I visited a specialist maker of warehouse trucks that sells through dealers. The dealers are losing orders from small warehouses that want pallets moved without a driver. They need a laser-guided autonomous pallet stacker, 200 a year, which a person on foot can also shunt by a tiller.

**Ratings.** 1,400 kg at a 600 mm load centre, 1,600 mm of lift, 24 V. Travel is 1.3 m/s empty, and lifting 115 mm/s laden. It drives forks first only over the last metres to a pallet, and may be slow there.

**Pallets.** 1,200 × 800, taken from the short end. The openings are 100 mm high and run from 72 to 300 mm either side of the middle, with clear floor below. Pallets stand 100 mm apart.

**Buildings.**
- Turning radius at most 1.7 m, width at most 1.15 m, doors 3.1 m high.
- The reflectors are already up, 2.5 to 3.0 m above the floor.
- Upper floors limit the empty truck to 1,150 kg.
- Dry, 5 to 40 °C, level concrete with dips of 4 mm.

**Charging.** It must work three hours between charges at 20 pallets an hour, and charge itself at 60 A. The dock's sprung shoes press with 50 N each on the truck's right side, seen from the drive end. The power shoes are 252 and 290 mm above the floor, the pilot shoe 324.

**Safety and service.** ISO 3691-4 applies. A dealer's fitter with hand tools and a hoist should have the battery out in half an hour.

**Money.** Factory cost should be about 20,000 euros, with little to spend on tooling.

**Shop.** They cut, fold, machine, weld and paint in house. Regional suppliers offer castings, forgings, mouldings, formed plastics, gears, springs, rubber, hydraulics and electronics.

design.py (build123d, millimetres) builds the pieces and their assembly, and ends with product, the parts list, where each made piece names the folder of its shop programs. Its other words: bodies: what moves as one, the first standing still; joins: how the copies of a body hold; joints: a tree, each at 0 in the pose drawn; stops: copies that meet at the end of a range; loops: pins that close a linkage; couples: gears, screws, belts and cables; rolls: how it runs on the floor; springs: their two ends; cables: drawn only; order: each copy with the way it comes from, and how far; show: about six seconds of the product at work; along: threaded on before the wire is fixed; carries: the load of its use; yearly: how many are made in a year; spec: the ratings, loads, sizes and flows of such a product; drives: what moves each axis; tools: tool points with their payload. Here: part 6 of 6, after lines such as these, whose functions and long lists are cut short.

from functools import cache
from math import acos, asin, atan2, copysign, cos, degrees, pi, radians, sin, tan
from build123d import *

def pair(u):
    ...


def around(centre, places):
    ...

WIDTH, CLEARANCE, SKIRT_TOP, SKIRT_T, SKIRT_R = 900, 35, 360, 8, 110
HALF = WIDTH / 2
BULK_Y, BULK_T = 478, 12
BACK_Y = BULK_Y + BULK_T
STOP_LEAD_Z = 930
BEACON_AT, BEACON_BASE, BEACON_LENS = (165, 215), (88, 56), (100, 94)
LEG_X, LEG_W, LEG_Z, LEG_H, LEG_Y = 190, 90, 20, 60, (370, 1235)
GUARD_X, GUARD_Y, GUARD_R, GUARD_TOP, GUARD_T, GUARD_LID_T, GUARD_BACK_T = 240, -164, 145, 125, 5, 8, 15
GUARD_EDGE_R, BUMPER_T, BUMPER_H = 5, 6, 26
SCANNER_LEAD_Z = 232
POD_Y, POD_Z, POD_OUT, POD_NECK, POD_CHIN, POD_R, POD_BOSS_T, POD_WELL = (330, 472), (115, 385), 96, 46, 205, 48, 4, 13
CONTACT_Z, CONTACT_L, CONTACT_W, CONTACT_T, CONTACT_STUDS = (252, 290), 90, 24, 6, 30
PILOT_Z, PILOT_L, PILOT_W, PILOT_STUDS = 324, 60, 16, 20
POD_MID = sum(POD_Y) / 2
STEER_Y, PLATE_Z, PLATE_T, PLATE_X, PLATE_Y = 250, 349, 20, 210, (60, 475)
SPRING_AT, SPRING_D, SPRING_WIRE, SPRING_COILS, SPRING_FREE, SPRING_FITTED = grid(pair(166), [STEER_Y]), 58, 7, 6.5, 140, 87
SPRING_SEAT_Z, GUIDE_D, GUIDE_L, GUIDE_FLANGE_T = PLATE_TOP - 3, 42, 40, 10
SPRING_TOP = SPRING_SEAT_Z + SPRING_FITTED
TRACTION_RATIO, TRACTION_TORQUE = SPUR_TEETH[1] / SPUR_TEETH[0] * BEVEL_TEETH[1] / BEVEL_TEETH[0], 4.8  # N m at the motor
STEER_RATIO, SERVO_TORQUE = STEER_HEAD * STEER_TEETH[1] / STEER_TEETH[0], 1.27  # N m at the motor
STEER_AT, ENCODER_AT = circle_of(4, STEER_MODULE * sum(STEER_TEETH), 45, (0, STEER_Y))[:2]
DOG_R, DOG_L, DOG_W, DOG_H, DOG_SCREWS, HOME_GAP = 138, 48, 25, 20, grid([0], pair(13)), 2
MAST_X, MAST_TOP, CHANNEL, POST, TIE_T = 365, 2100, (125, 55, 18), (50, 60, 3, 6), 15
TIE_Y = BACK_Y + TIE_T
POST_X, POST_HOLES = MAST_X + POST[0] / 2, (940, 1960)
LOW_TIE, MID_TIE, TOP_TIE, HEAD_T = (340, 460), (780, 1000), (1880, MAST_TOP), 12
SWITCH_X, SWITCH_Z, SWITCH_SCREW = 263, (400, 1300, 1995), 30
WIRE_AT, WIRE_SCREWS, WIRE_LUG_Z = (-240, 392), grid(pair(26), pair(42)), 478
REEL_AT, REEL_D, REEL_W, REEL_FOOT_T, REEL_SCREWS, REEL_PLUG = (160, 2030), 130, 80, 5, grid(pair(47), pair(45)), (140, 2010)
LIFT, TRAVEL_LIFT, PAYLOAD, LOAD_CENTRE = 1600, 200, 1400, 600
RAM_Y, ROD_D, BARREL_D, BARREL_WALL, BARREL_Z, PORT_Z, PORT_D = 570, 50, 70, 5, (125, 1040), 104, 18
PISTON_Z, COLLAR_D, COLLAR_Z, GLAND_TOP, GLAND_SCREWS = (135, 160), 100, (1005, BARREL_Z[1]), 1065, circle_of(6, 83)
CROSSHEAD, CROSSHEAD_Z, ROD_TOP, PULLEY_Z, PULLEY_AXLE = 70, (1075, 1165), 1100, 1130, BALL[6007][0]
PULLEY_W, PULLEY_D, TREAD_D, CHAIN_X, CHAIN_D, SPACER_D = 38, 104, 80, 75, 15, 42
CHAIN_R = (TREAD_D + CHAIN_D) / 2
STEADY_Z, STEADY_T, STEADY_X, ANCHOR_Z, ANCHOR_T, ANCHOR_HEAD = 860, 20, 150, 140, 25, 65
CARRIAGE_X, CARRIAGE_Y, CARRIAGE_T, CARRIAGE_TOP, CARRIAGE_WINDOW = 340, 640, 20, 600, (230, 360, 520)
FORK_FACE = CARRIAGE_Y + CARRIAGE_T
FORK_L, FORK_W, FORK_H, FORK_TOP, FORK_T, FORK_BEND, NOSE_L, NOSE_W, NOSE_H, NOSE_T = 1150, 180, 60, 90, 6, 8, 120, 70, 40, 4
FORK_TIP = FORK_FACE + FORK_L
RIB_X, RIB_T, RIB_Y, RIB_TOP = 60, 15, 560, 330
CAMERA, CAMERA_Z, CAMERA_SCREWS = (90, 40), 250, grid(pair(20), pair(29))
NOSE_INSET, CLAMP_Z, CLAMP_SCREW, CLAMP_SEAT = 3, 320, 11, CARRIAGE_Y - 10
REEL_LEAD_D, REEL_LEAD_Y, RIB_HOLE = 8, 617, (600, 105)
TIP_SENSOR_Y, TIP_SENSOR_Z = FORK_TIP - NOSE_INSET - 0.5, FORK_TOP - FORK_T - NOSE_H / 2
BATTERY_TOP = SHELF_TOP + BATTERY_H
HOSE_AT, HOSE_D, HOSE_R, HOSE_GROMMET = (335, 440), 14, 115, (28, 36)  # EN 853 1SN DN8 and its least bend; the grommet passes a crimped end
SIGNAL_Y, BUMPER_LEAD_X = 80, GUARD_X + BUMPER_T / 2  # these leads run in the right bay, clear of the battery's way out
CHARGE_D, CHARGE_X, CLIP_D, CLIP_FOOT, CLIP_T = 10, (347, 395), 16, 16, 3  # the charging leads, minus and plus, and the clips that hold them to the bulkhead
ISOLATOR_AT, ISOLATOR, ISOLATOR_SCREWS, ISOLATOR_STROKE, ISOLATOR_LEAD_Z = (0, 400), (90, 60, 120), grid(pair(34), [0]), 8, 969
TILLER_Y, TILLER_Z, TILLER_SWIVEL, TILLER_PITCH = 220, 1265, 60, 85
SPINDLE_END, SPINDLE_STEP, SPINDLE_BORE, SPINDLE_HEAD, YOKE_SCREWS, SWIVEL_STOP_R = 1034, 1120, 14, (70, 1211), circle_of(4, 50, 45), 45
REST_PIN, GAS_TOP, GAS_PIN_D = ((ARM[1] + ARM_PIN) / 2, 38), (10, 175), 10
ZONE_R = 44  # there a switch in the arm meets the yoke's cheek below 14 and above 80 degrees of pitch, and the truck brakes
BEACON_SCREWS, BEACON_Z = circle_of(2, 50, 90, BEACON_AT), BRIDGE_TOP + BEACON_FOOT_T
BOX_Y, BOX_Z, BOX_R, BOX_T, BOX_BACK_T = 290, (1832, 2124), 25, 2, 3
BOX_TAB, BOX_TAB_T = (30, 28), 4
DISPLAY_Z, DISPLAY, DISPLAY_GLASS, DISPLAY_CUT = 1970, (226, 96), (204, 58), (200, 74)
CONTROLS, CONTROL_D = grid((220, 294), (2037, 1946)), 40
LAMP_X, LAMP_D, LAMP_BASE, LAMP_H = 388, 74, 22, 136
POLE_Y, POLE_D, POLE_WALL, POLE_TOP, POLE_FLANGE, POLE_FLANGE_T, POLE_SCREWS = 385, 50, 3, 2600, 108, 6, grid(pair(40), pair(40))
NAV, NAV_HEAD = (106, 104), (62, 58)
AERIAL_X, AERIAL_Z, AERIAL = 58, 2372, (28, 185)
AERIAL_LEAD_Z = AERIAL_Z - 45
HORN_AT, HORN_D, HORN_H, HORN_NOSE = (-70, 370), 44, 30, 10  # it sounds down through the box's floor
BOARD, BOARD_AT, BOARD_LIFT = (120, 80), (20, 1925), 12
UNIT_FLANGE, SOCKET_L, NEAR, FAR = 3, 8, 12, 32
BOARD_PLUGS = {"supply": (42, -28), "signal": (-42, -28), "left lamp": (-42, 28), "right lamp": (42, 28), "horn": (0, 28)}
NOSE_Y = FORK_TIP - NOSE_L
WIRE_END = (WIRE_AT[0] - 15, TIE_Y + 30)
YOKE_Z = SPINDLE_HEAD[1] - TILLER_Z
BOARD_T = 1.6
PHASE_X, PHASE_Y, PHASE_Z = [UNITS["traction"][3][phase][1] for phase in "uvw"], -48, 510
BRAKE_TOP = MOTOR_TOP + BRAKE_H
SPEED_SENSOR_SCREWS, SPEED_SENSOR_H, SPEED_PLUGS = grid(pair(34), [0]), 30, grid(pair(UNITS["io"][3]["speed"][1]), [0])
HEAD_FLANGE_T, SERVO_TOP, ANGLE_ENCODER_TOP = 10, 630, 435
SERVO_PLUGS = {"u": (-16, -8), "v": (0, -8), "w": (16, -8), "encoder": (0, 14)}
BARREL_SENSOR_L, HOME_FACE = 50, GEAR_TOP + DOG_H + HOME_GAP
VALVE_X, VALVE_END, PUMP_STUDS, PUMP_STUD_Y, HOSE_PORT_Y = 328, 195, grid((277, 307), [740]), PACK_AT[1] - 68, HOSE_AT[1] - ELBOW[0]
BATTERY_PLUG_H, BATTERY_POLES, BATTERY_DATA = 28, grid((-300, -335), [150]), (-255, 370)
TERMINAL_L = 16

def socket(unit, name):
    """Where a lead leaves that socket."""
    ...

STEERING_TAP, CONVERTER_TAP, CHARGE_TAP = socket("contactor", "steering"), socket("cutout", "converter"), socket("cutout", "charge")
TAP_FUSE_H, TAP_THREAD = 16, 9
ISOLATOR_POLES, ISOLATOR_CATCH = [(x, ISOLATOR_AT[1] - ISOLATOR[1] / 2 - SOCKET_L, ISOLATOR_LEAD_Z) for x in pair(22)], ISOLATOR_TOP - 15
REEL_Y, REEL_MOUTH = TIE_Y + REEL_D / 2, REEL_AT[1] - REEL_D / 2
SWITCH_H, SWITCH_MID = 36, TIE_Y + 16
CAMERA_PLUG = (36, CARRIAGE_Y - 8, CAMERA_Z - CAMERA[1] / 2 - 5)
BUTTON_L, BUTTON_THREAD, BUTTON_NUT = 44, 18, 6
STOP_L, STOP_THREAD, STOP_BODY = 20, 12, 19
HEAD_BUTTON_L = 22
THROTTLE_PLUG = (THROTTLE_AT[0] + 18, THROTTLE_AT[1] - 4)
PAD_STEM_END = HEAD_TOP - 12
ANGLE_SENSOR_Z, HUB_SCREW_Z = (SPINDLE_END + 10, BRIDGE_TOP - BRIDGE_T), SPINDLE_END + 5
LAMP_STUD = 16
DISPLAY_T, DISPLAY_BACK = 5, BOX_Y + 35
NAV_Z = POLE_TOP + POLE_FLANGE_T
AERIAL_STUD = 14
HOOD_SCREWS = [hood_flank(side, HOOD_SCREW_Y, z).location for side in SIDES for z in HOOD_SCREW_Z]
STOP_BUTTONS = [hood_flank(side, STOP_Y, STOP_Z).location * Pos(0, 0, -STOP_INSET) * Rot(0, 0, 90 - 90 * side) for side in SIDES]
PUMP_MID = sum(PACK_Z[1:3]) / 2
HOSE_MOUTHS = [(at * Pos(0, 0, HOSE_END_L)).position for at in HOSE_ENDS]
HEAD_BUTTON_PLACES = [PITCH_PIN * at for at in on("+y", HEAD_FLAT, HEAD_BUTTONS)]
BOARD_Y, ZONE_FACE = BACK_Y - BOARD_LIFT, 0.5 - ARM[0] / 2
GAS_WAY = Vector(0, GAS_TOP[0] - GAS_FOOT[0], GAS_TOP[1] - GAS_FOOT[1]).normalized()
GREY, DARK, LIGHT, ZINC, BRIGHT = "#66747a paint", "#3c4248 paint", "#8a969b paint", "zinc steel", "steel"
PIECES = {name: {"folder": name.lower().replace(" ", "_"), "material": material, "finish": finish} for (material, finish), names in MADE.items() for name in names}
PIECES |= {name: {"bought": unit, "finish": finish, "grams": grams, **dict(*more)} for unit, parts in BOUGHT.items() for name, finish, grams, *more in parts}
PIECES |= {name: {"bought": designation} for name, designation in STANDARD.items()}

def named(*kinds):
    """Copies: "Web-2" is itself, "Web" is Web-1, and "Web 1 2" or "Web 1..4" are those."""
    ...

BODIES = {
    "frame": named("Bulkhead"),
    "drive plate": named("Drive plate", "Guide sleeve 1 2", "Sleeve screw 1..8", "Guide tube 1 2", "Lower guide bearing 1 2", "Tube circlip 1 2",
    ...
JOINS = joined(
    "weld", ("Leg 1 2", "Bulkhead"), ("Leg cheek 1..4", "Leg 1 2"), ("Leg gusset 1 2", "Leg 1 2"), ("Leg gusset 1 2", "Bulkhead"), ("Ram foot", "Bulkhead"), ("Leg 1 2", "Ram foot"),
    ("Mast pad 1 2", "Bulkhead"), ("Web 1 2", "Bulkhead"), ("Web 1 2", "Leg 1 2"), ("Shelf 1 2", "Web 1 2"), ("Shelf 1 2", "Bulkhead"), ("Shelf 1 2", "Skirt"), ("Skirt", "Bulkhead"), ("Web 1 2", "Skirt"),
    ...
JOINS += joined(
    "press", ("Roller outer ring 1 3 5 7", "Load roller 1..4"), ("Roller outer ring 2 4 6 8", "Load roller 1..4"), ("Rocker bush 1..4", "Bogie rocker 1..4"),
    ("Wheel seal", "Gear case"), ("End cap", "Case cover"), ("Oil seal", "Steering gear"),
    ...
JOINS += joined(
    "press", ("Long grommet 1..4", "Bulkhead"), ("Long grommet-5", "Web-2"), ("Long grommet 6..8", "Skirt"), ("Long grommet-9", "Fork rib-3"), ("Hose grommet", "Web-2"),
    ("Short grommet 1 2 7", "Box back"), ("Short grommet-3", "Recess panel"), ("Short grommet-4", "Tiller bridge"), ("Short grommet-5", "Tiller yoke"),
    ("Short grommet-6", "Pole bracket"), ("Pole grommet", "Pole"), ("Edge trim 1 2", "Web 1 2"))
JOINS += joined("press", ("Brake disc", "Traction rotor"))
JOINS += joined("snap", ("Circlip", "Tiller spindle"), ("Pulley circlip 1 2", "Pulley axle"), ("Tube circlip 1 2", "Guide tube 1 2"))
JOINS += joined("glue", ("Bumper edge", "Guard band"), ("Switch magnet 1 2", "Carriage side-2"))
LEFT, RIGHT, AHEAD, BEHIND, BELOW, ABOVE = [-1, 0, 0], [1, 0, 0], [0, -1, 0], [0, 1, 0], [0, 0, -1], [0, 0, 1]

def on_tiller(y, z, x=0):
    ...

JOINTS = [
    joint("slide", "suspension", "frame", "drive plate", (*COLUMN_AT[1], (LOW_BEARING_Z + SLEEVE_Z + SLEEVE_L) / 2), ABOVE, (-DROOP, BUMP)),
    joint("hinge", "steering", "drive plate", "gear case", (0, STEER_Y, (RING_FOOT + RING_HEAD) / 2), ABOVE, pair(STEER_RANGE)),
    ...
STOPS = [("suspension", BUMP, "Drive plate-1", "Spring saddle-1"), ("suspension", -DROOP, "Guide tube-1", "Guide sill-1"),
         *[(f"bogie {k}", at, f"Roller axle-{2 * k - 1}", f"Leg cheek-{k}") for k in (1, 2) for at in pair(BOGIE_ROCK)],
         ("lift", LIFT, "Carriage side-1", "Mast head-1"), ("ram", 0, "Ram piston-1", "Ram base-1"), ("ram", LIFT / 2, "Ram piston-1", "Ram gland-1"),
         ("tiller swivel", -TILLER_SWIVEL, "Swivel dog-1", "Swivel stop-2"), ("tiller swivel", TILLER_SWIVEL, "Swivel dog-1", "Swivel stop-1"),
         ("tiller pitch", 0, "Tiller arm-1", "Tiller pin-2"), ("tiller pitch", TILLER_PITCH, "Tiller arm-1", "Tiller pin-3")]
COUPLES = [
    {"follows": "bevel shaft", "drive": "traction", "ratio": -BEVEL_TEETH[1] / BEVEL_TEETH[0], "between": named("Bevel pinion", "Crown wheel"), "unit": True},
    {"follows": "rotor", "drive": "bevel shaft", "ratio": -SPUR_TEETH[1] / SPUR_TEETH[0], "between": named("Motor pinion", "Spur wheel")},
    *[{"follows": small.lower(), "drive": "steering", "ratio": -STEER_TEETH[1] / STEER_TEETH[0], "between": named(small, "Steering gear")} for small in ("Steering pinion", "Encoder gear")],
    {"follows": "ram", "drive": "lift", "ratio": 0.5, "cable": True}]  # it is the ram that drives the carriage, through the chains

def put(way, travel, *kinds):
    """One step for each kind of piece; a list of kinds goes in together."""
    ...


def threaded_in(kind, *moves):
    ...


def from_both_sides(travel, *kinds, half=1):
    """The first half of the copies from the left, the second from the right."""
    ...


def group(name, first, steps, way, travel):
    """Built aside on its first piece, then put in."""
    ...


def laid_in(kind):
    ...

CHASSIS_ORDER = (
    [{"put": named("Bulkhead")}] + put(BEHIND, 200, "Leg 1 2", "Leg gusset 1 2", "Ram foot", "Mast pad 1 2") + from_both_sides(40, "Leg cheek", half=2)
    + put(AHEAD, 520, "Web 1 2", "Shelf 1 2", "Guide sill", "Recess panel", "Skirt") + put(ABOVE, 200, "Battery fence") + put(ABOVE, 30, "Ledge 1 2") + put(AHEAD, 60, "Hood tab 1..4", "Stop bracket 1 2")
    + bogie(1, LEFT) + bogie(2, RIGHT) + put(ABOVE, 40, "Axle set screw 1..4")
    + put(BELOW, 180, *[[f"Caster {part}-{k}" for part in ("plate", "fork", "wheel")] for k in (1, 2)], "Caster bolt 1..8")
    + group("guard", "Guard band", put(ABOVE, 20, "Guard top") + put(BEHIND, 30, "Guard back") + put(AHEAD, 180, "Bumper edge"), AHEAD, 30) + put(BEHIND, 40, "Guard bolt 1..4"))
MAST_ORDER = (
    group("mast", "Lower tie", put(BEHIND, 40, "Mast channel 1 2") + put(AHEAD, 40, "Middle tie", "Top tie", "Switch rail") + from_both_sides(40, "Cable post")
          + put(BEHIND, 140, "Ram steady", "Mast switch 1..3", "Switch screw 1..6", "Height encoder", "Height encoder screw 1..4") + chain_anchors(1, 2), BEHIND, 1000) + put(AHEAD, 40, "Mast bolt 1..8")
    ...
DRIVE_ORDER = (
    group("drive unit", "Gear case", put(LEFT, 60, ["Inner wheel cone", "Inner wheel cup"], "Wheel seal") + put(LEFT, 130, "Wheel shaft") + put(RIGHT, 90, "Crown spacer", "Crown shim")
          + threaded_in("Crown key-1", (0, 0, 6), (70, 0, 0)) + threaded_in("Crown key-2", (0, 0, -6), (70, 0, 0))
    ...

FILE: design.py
ELECTRIC_ORDER = (
    put(AHEAD, 22, "Long grommet 1..4") + put(LEFT, 22, "Long grommet 6..8") + put(RIGHT, 22, "Long grommet-5", "Hose grommet") + put(BEHIND, 10, "Short grommet-3")
    + laid_in("Edge trim 1 2") + put(AHEAD, 80, "Charge contactor", "Controller screw 37..40", "Cable clip 1..4", "Clip screw 1..4")
    + put(ABOVE, 850, ["Pump unit", "Oil tank"]) + put(RIGHT, 160, "Pack bolt 1 2") + put(BEHIND, 14, "Hose elbow-2") + put(BELOW, 30, "Hose end-2")
    + put(AHEAD, 460, "Input module") + put(AHEAD, 20, "Controller screw 33..36")
    + group("panel", "Controller panel", put(AHEAD, 30, "Traction controller", "Pump controller", "Main fuse", "Line contactor", "Precharge resistor", "Converter", "Controller screw 1..24")
            + put(BEHIND, 30, "Steering drive", "Safety contactor", "Controller screw 25..32", "Charge fuse") + put(ABOVE, 20, "Converter fuse", "Steering fuse"), AHEAD, 240)
    + put(AHEAD, 30, "Panel washer 1..4", "Panel screw 1..4")
    + group("scanner", "Scanner bracket", put(AHEAD, 20, ["Safety scanner", "Scanner window"]) + put(BEHIND, 20, "Scanner screw 1..4"), AHEAD, 230) + put(AHEAD, 20, "Hat screw 1..4")
    + put(AHEAD, 180, "Scanner cowl", "Cowl screw 1..4")
    + group("pod", "Charging pod", put(RIGHT, 20, "Contact bar 1 2", "Pilot bar") + put(LEFT, 25, "Pod washer 1..6", "Contact screw 1..6", "Contact terminal 1..3"), RIGHT, 20)
    + put(RIGHT, 110, "Pod washer 7..10", "Pod screw 1..4")
    + group("box", "Box shell", put(BEHIND, 20, "Box back") + put(AHEAD, 20, "Box tab 1..6") + put(BEHIND, 20, "Board standoff 1..4"), AHEAD, 30)
    + put(AHEAD, 220, "Box bolt 1..4", "Short grommet 1 2 7") + threaded_in("Pole bracket", (0, 0, -30), (0, -220, 0)) + put(AHEAD, 220, "Bracket bolt 1 2") + threaded_in("Short grommet-6", (0, 0, -20), (0, -130, 0))
    + group("pole", "Pole", put(ABOVE, 250, "Aerial tab", "Pole flange-2") + put(BELOW, 20, "Pole flange-1") + put(ABOVE, 20, "Aerial") + put(BELOW, 20, "Aerial nut") + put(RIGHT, 10, "Pole grommet"), ABOVE, 30)
    + put(ABOVE, 25, "Pole screw 1..4", ["Navigation scanner", "Navigation head"]) + put(BELOW, 25, "Pole screw 5..8")
    + put(ABOVE, 25, ["Lamp base-1", "Lamp lens-1"], ["Lamp base-2", "Lamp lens-2"]) + threaded_in("Button nut 7 8", (0, 0, -40), (0, -130, 0))
    + threaded_in("Horn", (0, 0, 20), (0, -120, 0)) + put(BELOW, 20, "Button nut-9")
    + put(AHEAD, 220, "Computer", "Safety controller", "Box unit screw 1..8", "Output board", "Board screw 1..4")
    + group("front", "Box front", put(AHEAD, 60, ["Display", "Display glass"], "Display screw 1..4", "Power lamp", "Reset button", "Start button", "Mode switch") + put(BEHIND, 50, "Display nut 1..4", "Button nut 3..6"), AHEAD, 60)
    + put(AHEAD, 20, "Box front screw 1..6") + put(AHEAD, 30, "Mast screen", "Cover washer 9..14", "Screen screw 1..6")
    + [step for k, at in enumerate(STOP_BUTTONS, 1) for step in put(at.z_axis.direction, 55, f"Stop button-{k}") + put(-at.z_axis.direction, 50, f"Button nut-{k}")])

TILLER_ORDER = (
    group("bridge", "Tiller bridge", put(BELOW, 30, ["Swivel sensor", "Swivel sensor hub"], "Angle sensor screw 1 2", "Short grommet-4")
          + put(BELOW, 50, ["Battery isolator", "Isolator knob"]) + put(ABOVE, 30, "Isolator screw 1 2"), ABOVE, 130)
    + put(ABOVE, 90, "Bridge shim 1 2") + from_both_sides(35, "Bridge washer", "Bridge screw", half=2)
    + put(ABOVE, 120, "Beacon foot", "Beacon base", "Beacon screw 1 2", "Beacon lens")
    + group("swivel", "Tiller housing", put(BELOW, 20, ["Tiller inner ring-1", "Tiller outer ring-1"]) + put(ABOVE, 30, ["Tiller inner ring-2", "Tiller outer ring-2"], "Swivel stop 1 2")
            + put(ABOVE, 185, "Tiller spindle") + put(BELOW, 50, "Circlip"), ABOVE, 60) + put(ABOVE, 30, "Housing screw 1..4") + put(AHEAD, 15, "Hub set screw")
    + group("yoke", "Tiller yoke", put(BELOW, 25, "Swivel dog") + put(ABOVE, 20, "Swivel dog nut", "Short grommet-5"), ABOVE, 30) + put(ABOVE, 30, "Yoke screw 1..4")
    + group("arm", "Tiller arm", from_both_sides(15, "Arm bush") + put(LEFT, 60, "Tiller switch") + threaded_in("Tiller switch nut", (50, 0, 0), (0, -45, 0))
            + put(-GAS_WAY, 230, ["Gas spring rod", "Gas spring barrel"]) + put(ABOVE, 180, "Gas spring spacer 1 2") + put(RIGHT, 110, "Gas spring pin"), ABOVE, 110)
    + put(LEFT, 130, "Tiller pin 1..3") + put(BELOW, 20, "Tiller pin clip 1..6")
    + group("rear shell", "Head rear", put(BEHIND, 30, "Head button 1..4") + put(AHEAD, 45, "Head button nut 1..4"), BEHIND, 60) + put(BEHIND, 40, "Head screw 1..4")
    + group("front shell", "Head front", put(BEHIND, 60, ["Throttle", "Throttle shaft"], "Shell screw 5 6") + from_both_sides(55, "Throttle wing") + put(BELOW, 20, "Wing set screw 1 2")
            + put(ABOVE, 110, ["Belly switch", "Belly pad"]) + threaded_in("Head button nut-5", (0, 0, -9), (0, 40, 0)), AHEAD, 70) + put(BEHIND, 70, "Shell screw 1..4 7 8"))

# Hood and deck go on last and carry no lead; they come off first for battery, fuses, controllers and oil.
# The battery goes in just before them: only its own plugs and its strap are undone to hoist it out.
COVER_ORDER = (
    threaded_in("Battery", (0, 0, 190), (0, -480, 0)) + threaded_in("Battery strap", (-10, 0, 0), (0, 0, 40), (0, -360, 0))
    + put(ABOVE, 50, "Strap screw 3 4") + put(LEFT, 25, "Strap screw 1 2")
    + put(AHEAD, 500, "Hood") + [step for k, at in enumerate(HOOD_SCREWS, 1) for step in put(at.z_axis.direction, 20, f"Cover washer-{k}", f"Hood screw-{k}")]
    + put(AHEAD, 500, "Deck") + put(ABOVE, 120, "Cover washer 5..8", "Hood screw 5..8"))


# ---------------------------------------------------------------- cables, hose and chains

def lead(d, finish, *route, bend=None):
    """A cable through corners, rounded to 3.5 diameters unless its bend is given. A body's name holds for the corners after it."""
    corners, body, through = [], "frame", []
    for item in route:
        body, corners = (item, corners) if isinstance(item, str) else (body, corners + [(body, Vector(item))])
    ways = [(b - a).normalized() for (_, a), (_, b) in zip(corners, corners[1:])]
    for (body, at), before, after in zip(corners, ways[:1] + ways, ways + ways[-1:]):
        half, radius = radians(before.get_angle(after)) / 2, bend or 3.5 * d
        reach, crown = radius * tan(half), (after - before) * (radius * tan(half / 2) / (2 * cos(half)))
        points = [(at - before * reach, before), (at + crown, before + after), (at + after * reach, after)] if half > 0.01 else [(at, after)]
        through += [[body, list(point), list(way.normalized())] for point, way in points]
    return {"d": d, "finish": finish, "through": through}


def route(start, *moves):
    """Corners from a start: a move is a body's name, a whole point, or a dict of the coordinates that change."""
    points, last = [start], tuple(start)
    for move in moves:
        if not isinstance(move, str):
            move = last = tuple(move.get(axis, old) for axis, old in zip("xyz", last)) if isinstance(move, dict) else tuple(move)
        points.append(move)
    return points


def to(**coordinates):
    return coordinates


def arch(start, z, end, body="frame"):
    """From one upright socket to another, across at that height."""
    return route(start, to(z=z), (*end[:2], z), body, end)


def over_pulley(x):
    """The half turn round the crosshead's pulley."""
    return [["ram", [x, RAM_Y - CHAIN_R * cos(a), PULLEY_Z + CHAIN_R * sin(a)], [0, sin(a), cos(a)]] for a in (pi * k / 12 for k in range(13))]


def reeved(d, finish, x, rising, falling):
    cable = lead(d, finish, *rising)
    return {**cable, "through": cable["through"] + over_pulley(x) + lead(d, finish, "carriage", *falling)["through"]}


def fork_lead(side, name):
    gap, end = side * (LEG_X - RIB_X - RIB_T - 4.5), TIP_SENSOR_Y - BARREL_SENSOR_L
    return lead(5, SIGNAL, "carriage", *route(socket("hub", name), to(z=TIP_SENSOR_Z), to(x=gap, y=CARRIAGE_Y - 25), to(y=NOSE_Y - 18), to(x=side * LEG_X, y=end - 33), to(y=end)))


def through_post(side, below, end):
    """From the bay, up inside a post, to a socket on the underside of a unit in the box."""
    return [*below, *route((side * POST_X, BULK_Y - 93, POST_HOLES[0]), to(y=BACK_Y + POST[1] / 2), to(z=POST_HOLES[1]), to(y=end[1]), to(z=BOX_Z[0] + 36), to(x=end[0]), end)]


def stop_lead(name, at):
    """It crosses the bay above the battery's way out, and comes down beside the hood."""
    end = (at * Pos(0, 0, -(STOP_L + STOP_THREAD) / 2)).position + (0, 0, STOP_BODY / 2)
    return lead(5, SIGNAL, *route(socket("io", name), to(y=end.Y), to(z=STOP_LEAD_Z), to(x=end.X), end))


def to_bar(z):
    """The last corners of a lead to one of the pod's terminals."""
    return to(z=z), to(x=HALF + POD_OUT - TERMINAL_L)


def servo_plug(name):
    return (*around(STEER_AT, [SERVO_PLUGS[name]])[0], SERVO_TOP + SOCKET_L)


def board_plug(name):
    x, z = around(BOARD_AT, [BOARD_PLUGS[name]])[0]
    return (x, BOARD_Y - BOARD_T, z)


PLUS, MINUS, PHASE, SIGNAL = "#c0281e rubber", "black rubber", "#e07018 rubber", "#7d8488 rubber"
POLE_Z, SWITCH_Y, SWITCH_END = BATTERY_TOP + BATTERY_PLUG_H, SWITCH_MID + 5, SWITCH_H / 2 + 6

MAIN, CLIP_Y, SPEED_PLUG_Z = 14, BULK_Y - CLIP_D / 2, BRAKE_TOP + SPEED_SENSOR_H + SOCKET_L
STEERING_FUSED, CONVERTER_FUSED, CHARGE_FUSED = (tuple(Vector(at) + Vector(way) * TAP_FUSE_H) for at, way in ((STEERING_TAP, ABOVE), (CONVERTER_TAP, ABOVE), (CHARGE_TAP, BEHIND)))

# Rails.
#   Battery, 24 V 180 Ah, on 50 mm2 (14 across): through the 250 A fuse, the isolator, the safety contactor and the line contactor to the traction
#     controller (80 A, 200 A peak) and the pump controller (120 A, 200 A peak). Minus returns through both controllers, on 50 mm2 too.
#     The isolator, which a hand reaches on the deck, parts every load and the charging rail from the battery: it is the main switch and the emergency disconnect.
#     The safety contactor closes first, and the drives' capacitors fill through 10 ohm across the line contactor (2.6 A at most); that closes a second later.
#   Steering, 20 A, 40 A peak, on 6 mm2: from a 40 A fuse on the line contactor's outlet.
#   Electronics, 24 V 10 A, on 4 mm2: from a 15 A fuse on the safety contactor's inlet to the converter; from there to the input module and up the right post to the box.
#   Charging, 60 A, on 16 mm2: from an 80 A fuse on the same inlet through the charge contactor to the upper bar; the lower bar goes to the pump controller's minus.
#     The bars are dead until the pilot bar reports the dock and the pack asks for charge; the truck does not drive while they are live.
# Loads and inputs.
#   Traction motor: three phases of 25 mm2 from the traction controller. Pump motor: two leads of 35 mm2 from the pump controller.
#   Speed sensor: one output to the traction controller, the other to the input module's speed monitor.
#   Steering motor: three phases of 6 mm2 from the steering drive, which reads the motor's encoder, by a lead of its own, and the home switch.
#   Brake, lowering valve, beacon and the coils of all three contactors: outputs of the input module.
#   Steering encoder, height encoder, mast switches, tiller head and switch, swivel sensor, scanner, bumper, both stop buttons, both mirror contacts,
#     the pilot bar and the battery's data: inputs of the input module, whose trunk climbs the left post straight to the safety controller.
#   Camera and tip sensors: hub on the carriage, and from there over the spring reel; the camera to the computer, the tip sensors on cores of their own to the safety controller.
#   Display, navigation scanner and aerial: computer. Front controls: safety controller. Both lamps and the horn: output board.
# Stops (ISO 3691-4).
#   A stop button or the bumper drops both contactors, each on its own channel, the valve, and the brake, which closes without current.
#     The scanner or a tip sensor has the drive ramp down first, under the speed monitor, so that the contacts open without load.
#     A mirror contact that reports a welded contactor bars the next start.
#   From the two safety encoders the safety controller knows speed, direction and steering angle. It switches the scanner's fields by them, and stops the truck above 0.3 m/s
#     forks first (with horn and lamps on) or by tiller (where the scanner's short field guards the operator's feet). Laden, it stops from that speed in 0.1 m.
#     The same limit holds both ways unless the height encoder and the lower mast switch, on a core of its own, both report the forks down or at travelling height.
CABLES = [
    lead(MAIN, PLUS, *arch((*BATTERY_POLES[1], POLE_Z), ISOLATOR_LEAD_Z, socket("fuse", "in"))),
    lead(MAIN, MINUS, *arch((*BATTERY_POLES[0], POLE_Z), 812, socket("traction", "minus"))),
    *[lead(MAIN, PLUS, *route(start, to(z=pole[2]), to(x=pole[0], y=290), pole)) for start, pole in zip((socket("fuse", "out"), socket("cutout", "in")), ISOLATOR_POLES)],
    lead(MAIN, PLUS, *arch(socket("cutout", "out"), ISOLATOR_LEAD_Z, socket("contactor", "in"))),
    *[lead(4, PLUS, *route(socket("contactor", name), to(y=40), to(x=end[0], z=end[2]), end)) for name in ("inlet", "outlet") for end in [socket("precharge", name)]],
    lead(MAIN, PLUS, socket("contactor", "traction"), socket("traction", "plus")),
    lead(MAIN, PLUS, *route(socket("contactor", "pump"), to(z=790), to(x=socket("pump", "plus")[0], z=760), socket("pump", "plus"))),
    lead(MAIN, MINUS, *arch(socket("traction", "link"), 560, socket("pump", "link"))),
    *[lead(10, PHASE, *route(socket("traction", phase), to(z=PHASE_Z), "drive plate", to(y=STEER_Y + PHASE_Y))) for phase in "uvw"],
    *[lead(11, finish, *route(socket("pump", name), to(z=z), to(x=stud[0]), to(z=stud[1]), to(y=PUMP_STUD_Y))) for name, finish, z, stud in (("a", PLUS, 556, PUMP_STUDS[1]), ("b", MINUS, 572, PUMP_STUDS[0]))],
    lead(CHARGE_D, PLUS, *route(CHARGE_FUSED, to(y=385), to(x=270), to(y=CLIP_Y), to(x=CHARGE_X[1]), socket("charge", "in"))),
    lead(CHARGE_D, PLUS, *route(socket("charge", "out"), to(z=430), to(y=POD_MID, z=345), *to_bar(CONTACT_Z[1]))),
    lead(CHARGE_D, MINUS, *route(socket("pump", "charge"), to(z=802), to(x=CHARGE_X[0]), to(y=CLIP_Y), to(z=430), to(x=368, y=POD_MID, z=345), *to_bar(CONTACT_Z[0]))),
    lead(4, SIGNAL, *route(socket("io", "pilot"), to(y=365), to(x=390), to(z=PILOT_Z), to(x=420), to(y=POD_MID), to(x=HALF + POD_OUT - TERMINAL_L))),
    lead(5, SIGNAL, *route(socket("io", "charge"), to(y=345), to(x=410), to(z=socket("charge", "coil")[2]), to(x=CHARGE_X[1], y=395), socket("charge", "coil"))),
    lead(6, PLUS, *arch(CONVERTER_FUSED, 958, socket("converter", "in"))),
    lead(7, PLUS, *arch(STEERING_FUSED, 965, socket("steering", "supply"))),
    lead(6, MINUS, socket("converter", "minus"), socket("pump", "converter")),
    lead(7, MINUS, *arch(socket("steering", "minus"), 545, socket("pump", "steering"))),
    *[lead(7, PHASE, *arch(socket("steering", phase), 680, servo_plug(phase), "drive plate")) for phase in "uvw"],
    lead(6, SIGNAL, *arch(socket("steering", "encoder"), 705, servo_plug("encoder"), "drive plate")),
    lead(4, SIGNAL, *arch(socket("steering", "home"), 440, (0, STEER_Y - DOG_R, HOME_FACE + BARREL_SENSOR_L), "drive plate")),
    lead(7, MINUS, *through_post(1, route(socket("converter", "box"), to(z=950), to(x=270)), socket("safety", "supply"))),
    lead(8, SIGNAL, *through_post(-1, route(socket("io", "trunk"), to(y=BULK_Y - 93), to(z=POST_HOLES[0])), socket("safety", "trunk"))),
    *[lead(5, SIGNAL, *arch(socket(unit, name), z, socket("io", port))) for unit, name, z, port in (
        ("converter", "io", 960, "supply"), ("contactor", "coil", 942, "coil"), ("contactor", "mirror", 952, "mirror"), ("steering", "signal", 925, "steering"))],
    *[lead(5, SIGNAL, socket("cutout", name), socket("io", f"cutout {name}")) for name in ("coil", "mirror")],
    *[lead(5, SIGNAL, *route(socket("io", unit), to(y=385), to(z=762), to(x=end[0], y=200), to(z=548), to(y=end[1]), end)) for unit in ("traction", "pump") for end in [socket(unit, "signal")]],
    lead(5, SIGNAL, *route(socket("io", "brake"), to(y=360), to(z=BRAKE_TOP - 20), "drive plate", to(y=STEER_Y + 64 + SOCKET_L))),
    lead(5, SIGNAL, *route(socket("traction", "encoder"), to(z=548), to(y=200), to(z=750), to(x=SPEED_PLUGS[0][0], y=STEER_Y), "drive plate", to(z=SPEED_PLUG_Z))),
    lead(5, SIGNAL, *route(socket("io", "speed"), to(y=STEER_Y), "drive plate", to(z=SPEED_PLUG_Z))),
    lead(5, SIGNAL, *arch(socket("io", "angle"), 540, (*ENCODER_AT, ANGLE_ENCODER_TOP + SOCKET_L), "drive plate")),
    lead(5, SIGNAL, *route(socket("io", "valve"), to(y=275), to(x=250), to(x=VALVE_X, y=150), to(z=PUMP_MID), to(y=VALVE_END))),
    lead(5, SIGNAL, *route(socket("io", "battery"), to(y=BATTERY_DATA[1]), to(x=BATTERY_DATA[0]), to(z=BATTERY_TOP + SOCKET_L))),
    lead(5, SIGNAL, *route(socket("io", "scanner"), to(y=305), to(x=258), to(y=SIGNAL_Y), to(z=SCANNER_LEAD_Z), to(x=203), to(x=180, y=63), to(x=120), to(x=90, y=SIGNAL_Y), to(x=0), to(y=SOCKET_L))),
    lead(4, SIGNAL, *route(socket("io", "bumper"), to(y=290), to(x=BUMPER_LEAD_X), to(y=66), to(z=CLEARANCE + BUMPER_H / 2), to(y=0))),
    *[stop_lead(name, at) for name, at in zip(("left stop", "right stop"), STOP_BUTTONS)],
    lead(5, SIGNAL, *arch(socket("io", "beacon"), 1000, (*BEACON_AT, BEACON_Z))),
    lead(5, SIGNAL, *route(socket("io", "swivel"), to(z=ANGLE_SENSOR_Z[0] + 11), to(y=TILLER_Y), to(x=30 + SOCKET_L))),
    lead(4, SIGNAL, *route(socket("io", "tiller"), to(z=1000), to(y=300), to(x=0, y=TILLER_Y), to(z=SPINDLE_END)),
         "yoke", on_tiller(0, YOKE_Z + 2), "tiller", on_tiller(15, -14), on_tiller(15, 25), on_tiller(-12, 120, 28),
         on_tiller(-12, 260, 28), on_tiller(12, 320), on_tiller(12, THROTTLE_PLUG[1]), on_tiller(*THROTTLE_PLUG)),
    lead(3, SIGNAL, "tiller", on_tiller(0, ZONE_R, ZONE_FACE + BARREL_SENSOR_L), on_tiller(0, ZONE_R, 37), on_tiller(-12, 120, 37), on_tiller(-12, 270, 37),
         on_tiller(4, 345), on_tiller(4, THROTTLE_PLUG[1]), on_tiller(*THROTTLE_PLUG)),
    *[lead(1.6, SIGNAL, "tiller", *route(on_tiller(*THROTTLE_PLUG), to(y=TILLER_Y + 6), to(x=end.X, z=end.Z), end)) for at in HEAD_BUTTON_PLACES for end in [(at * Pos(0, 0, -HEAD_BUTTON_L)).position]],
    lead(1.6, SIGNAL, "tiller", *route(on_tiller(*THROTTLE_PLUG), to(y=TILLER_Y), to(z=TILLER_Z + PAD_STEM_END))),
    lead(5, SIGNAL, *route(socket("io", "height"), to(z=LOW_TIE[1] + 40), to(y=WIRE_END[1]), to(z=WIRE_AT[1]), to(x=WIRE_AT[0] + 33 + SOCKET_L))),
    lead(4, SIGNAL, *route(socket("io", "switches"), to(z=LOW_TIE[1] + 40), to(y=SWITCH_Y), to(z=LOW_TIE[0] - 10), to(x=SWITCH_X), to(z=SWITCH_Z[0] - SWITCH_END))),
    *[lead(4, SIGNAL, (SWITCH_X, SWITCH_Y, low + SWITCH_END), (SWITCH_X, SWITCH_Y, high - SWITCH_END)) for low, high in zip(SWITCH_Z, SWITCH_Z[1:])],
    fork_lead(-1, "left fork"),
    fork_lead(1, "right fork"),
    lead(5, SIGNAL, "carriage", *route(socket("hub", "camera"), to(z=CAMERA_PLUG[2] - 23), to(x=CAMERA_PLUG[0], z=CAMERA_PLUG[2] - 9), CAMERA_PLUG)),
    lead(REEL_LEAD_D, SIGNAL, *route((REEL_AT[0], REEL_LEAD_Y, REEL_MOUTH), "carriage", to(z=CLAMP_Z + 10), to(z=CAMERA_Z), to(x=REEL_AT[0] + 5, y=RIB_HOLE[0], z=180), to(z=RIB_HOLE[1]), to(x=100),
                                     (*socket("hub", "reel")[:2], RIB_HOLE[1]), socket("hub", "reel"))),
    lead(REEL_LEAD_D, SIGNAL, *route((REEL_PLUG[0] - 4, TIE_Y - SOCKET_L, REEL_PLUG[1]), to(y=372), to(x=socket("computer", "camera")[0]), socket("computer", "camera"))),
    lead(5, SIGNAL, *route((REEL_PLUG[0] + 5, TIE_Y - SOCKET_L, REEL_PLUG[1]), to(y=socket("safety", "tips")[1]), to(z=2085), to(x=socket("safety", "tips")[0]), socket("safety", "tips"))),
    lead(5, SIGNAL, *arch(socket("computer", "safety"), 1852, socket("safety", "computer"))),
    lead(4, SIGNAL, *route(socket("computer", "board"), to(z=1866), to(x=board_plug("signal")[0]), to(z=board_plug("signal")[2]), board_plug("signal"))),
    lead(4, PLUS, *route(socket("safety", "board"), to(z=board_plug("supply")[2]), to(x=board_plug("supply")[0]), board_plug("supply"))),
    *[lead(4, SIGNAL, *route(board_plug(name), to(y=POLE_Y), to(z=2085), to(x=x), to(z=BOX_Z[1] - LAMP_STUD))) for name, x in zip(("left lamp", "right lamp"), pair(LAMP_X))],
    lead(4, SIGNAL, *route(board_plug("horn"), to(y=HORN_AT[1]), to(x=HORN_AT[0]), to(z=BOX_Z[0] + BOX_T + HORN_H + SOCKET_L))),
    lead(4, SIGNAL, *route(socket("computer", "display"), to(z=2070), to(y=365), to(z=DISPLAY_Z), to(x=-60), to(y=DISPLAY_BACK + SOCKET_L))),
    lead(6, SIGNAL, *arch(socket("computer", "scanner"), 2075, (0, POLE_Y - 4, NAV_Z))),
    lead(4, MINUS, *arch(socket("computer", "aerial"), 2097, (0, POLE_Y + 4, AERIAL_LEAD_Z)), *route((POLE_D / 2 - 6, POLE_Y, AERIAL_LEAD_Z), to(x=AERIAL_X), to(z=AERIAL_Z + BOX_TAB_T - AERIAL_STUD))),
    *[lead(4, SIGNAL, *route(socket("safety", k), to(y=BOX_Y + BUTTON_L))) for k in range(len(CONTROLS))],
    # The lift's hose, the height encoder's wire and the two leaf chains
    lead(HOSE_D, MINUS, *route(HOSE_MOUTHS[1], to(z=PORT_Z), HOSE_MOUTHS[0]), bend=HOSE_R),
    lead(1, BRIGHT, (*WIRE_END, WIRE_AT[1] + 45), "carriage", (*WIRE_END, WIRE_LUG_Z)),
    *[reeved(CHAIN_D, "blackened steel", x, route((x, RAM_Y - CHAIN_R, STEADY_Z + STEADY_T + ANCHOR_HEAD), to(z=GLAND_TOP)),
             route((x, RAM_Y + CHAIN_R, CAMERA_Z), to(z=ANCHOR_Z + ANCHOR_T + ANCHOR_HEAD))) for x in pair(CHAIN_X)]]

product = {
    "name": "Autonomous pallet stacker",
    "yearly": 200,
    "pieces": PIECES,
    "bodies": BODIES,
    "joins": JOINS,
    "joints": JOINTS,
    "stops": [{"joint": name, "at": at, "between": between} for name, at, *between in STOPS],
    "loops": [{"between": ["gas barrel", "tiller"], "at": on_tiller(*GAS_TOP), "axis": RIGHT}],
    "couples": COUPLES,
    "springs": [{"copy": f"Drive spring-{k}", "from": ["drive plate", [*at, SPRING_SEAT_Z]], "to": ["frame", [*at, SPRING_TOP]]} for k, at in enumerate(SPRING_AT, 1)],
    "rolls": {"along": AHEAD, "driven_by": "traction",
              "wheels": [["traction", "Drive tyre-1"], *[[f"load roller {k}", f"Load roller-{k}"] for k in range(1, 5)], *[[f"caster wheel {k}", f"Caster wheel-{k}"] for k in (1, 2)]]},
    "drives": [
        {"joint": "traction", "by": named("Traction motor", "Traction rotor"), "rated": round(TRACTION_TORQUE * TRACTION_RATIO * 0.94), "peak": 350, "speed": 650, "brake": True, "with": "steering"},
        {"joint": "steering", "by": named("Steering motor", "Steering shaft"), "rated": round(SERVO_TORQUE * STEER_RATIO * 0.85), "peak": 600, "speed": 60},
        {"joint": "lift", "by": named("Ram barrel", "Ram piston"), "rated": 16000, "peak": 17500, "speed": 115, "brake": True},  # the brake is the pack's check valve
        {"joint": "navigation head", "by": named("Navigation scanner", "Navigation head"), "rated": 0.02, "peak": 0.05, "speed": 2880}],
    "tools": [{"on": "Fork-1", "at": [0, FORK_FACE + LOAD_CENTRE, FORK_TOP], "payload_kg": PAYLOAD}],
    "carries": [{"on": named("Fork 1 2"), "newtons": round(9.81 * PAYLOAD)}],
    "cables": CABLES,
    "order": CHASSIS_ORDER + MAST_ORDER + DRIVE_ORDER + ELECTRIC_ORDER + TILLER_ORDER + COVER_ORDER,
    "show": [
        {"move": {"traction": -300, "navigation head": 720}, "seconds": 1.2},
        {"move": {"lift": LIFT, "navigation head": 1800}, "seconds": 1.8},
        {"move": {"lift": TRAVEL_LIFT, "navigation head": 2520}, "seconds": 1.2},
        {"move": {"traction": 0, "navigation head": 3240}, "seconds": 1.2},
        {"move": {"steering": 60, "tiller swivel": 40, "tiller pitch": 50, "navigation head": 3600}, "seconds": 0.8},
        {"move": {"steering": 0, "tiller swivel": 0, "tiller pitch": 0, "lift": 0, "navigation head": 3960}, "seconds": 0.8}],
    "spec": {"grams": 1000000, "size": [WIDTH + POD_OUT + CONTACT_T, FORK_TIP - GUARD_Y + BUMPER_T, NAV_Z + NAV[1] + NAV_HEAD[1]], "volts": 24, "watts": 4300,
             "loads": [{"in": "Ram barrel-1", "bar": 130}],
             "flows": [{"of": "oil", "bar": 130, "in": list(HOSE_MOUTHS[0] - (2, 0, 0)), "out": [0, RAM_Y, PISTON_Z[0] + 0.5], "bore": 7}]}}
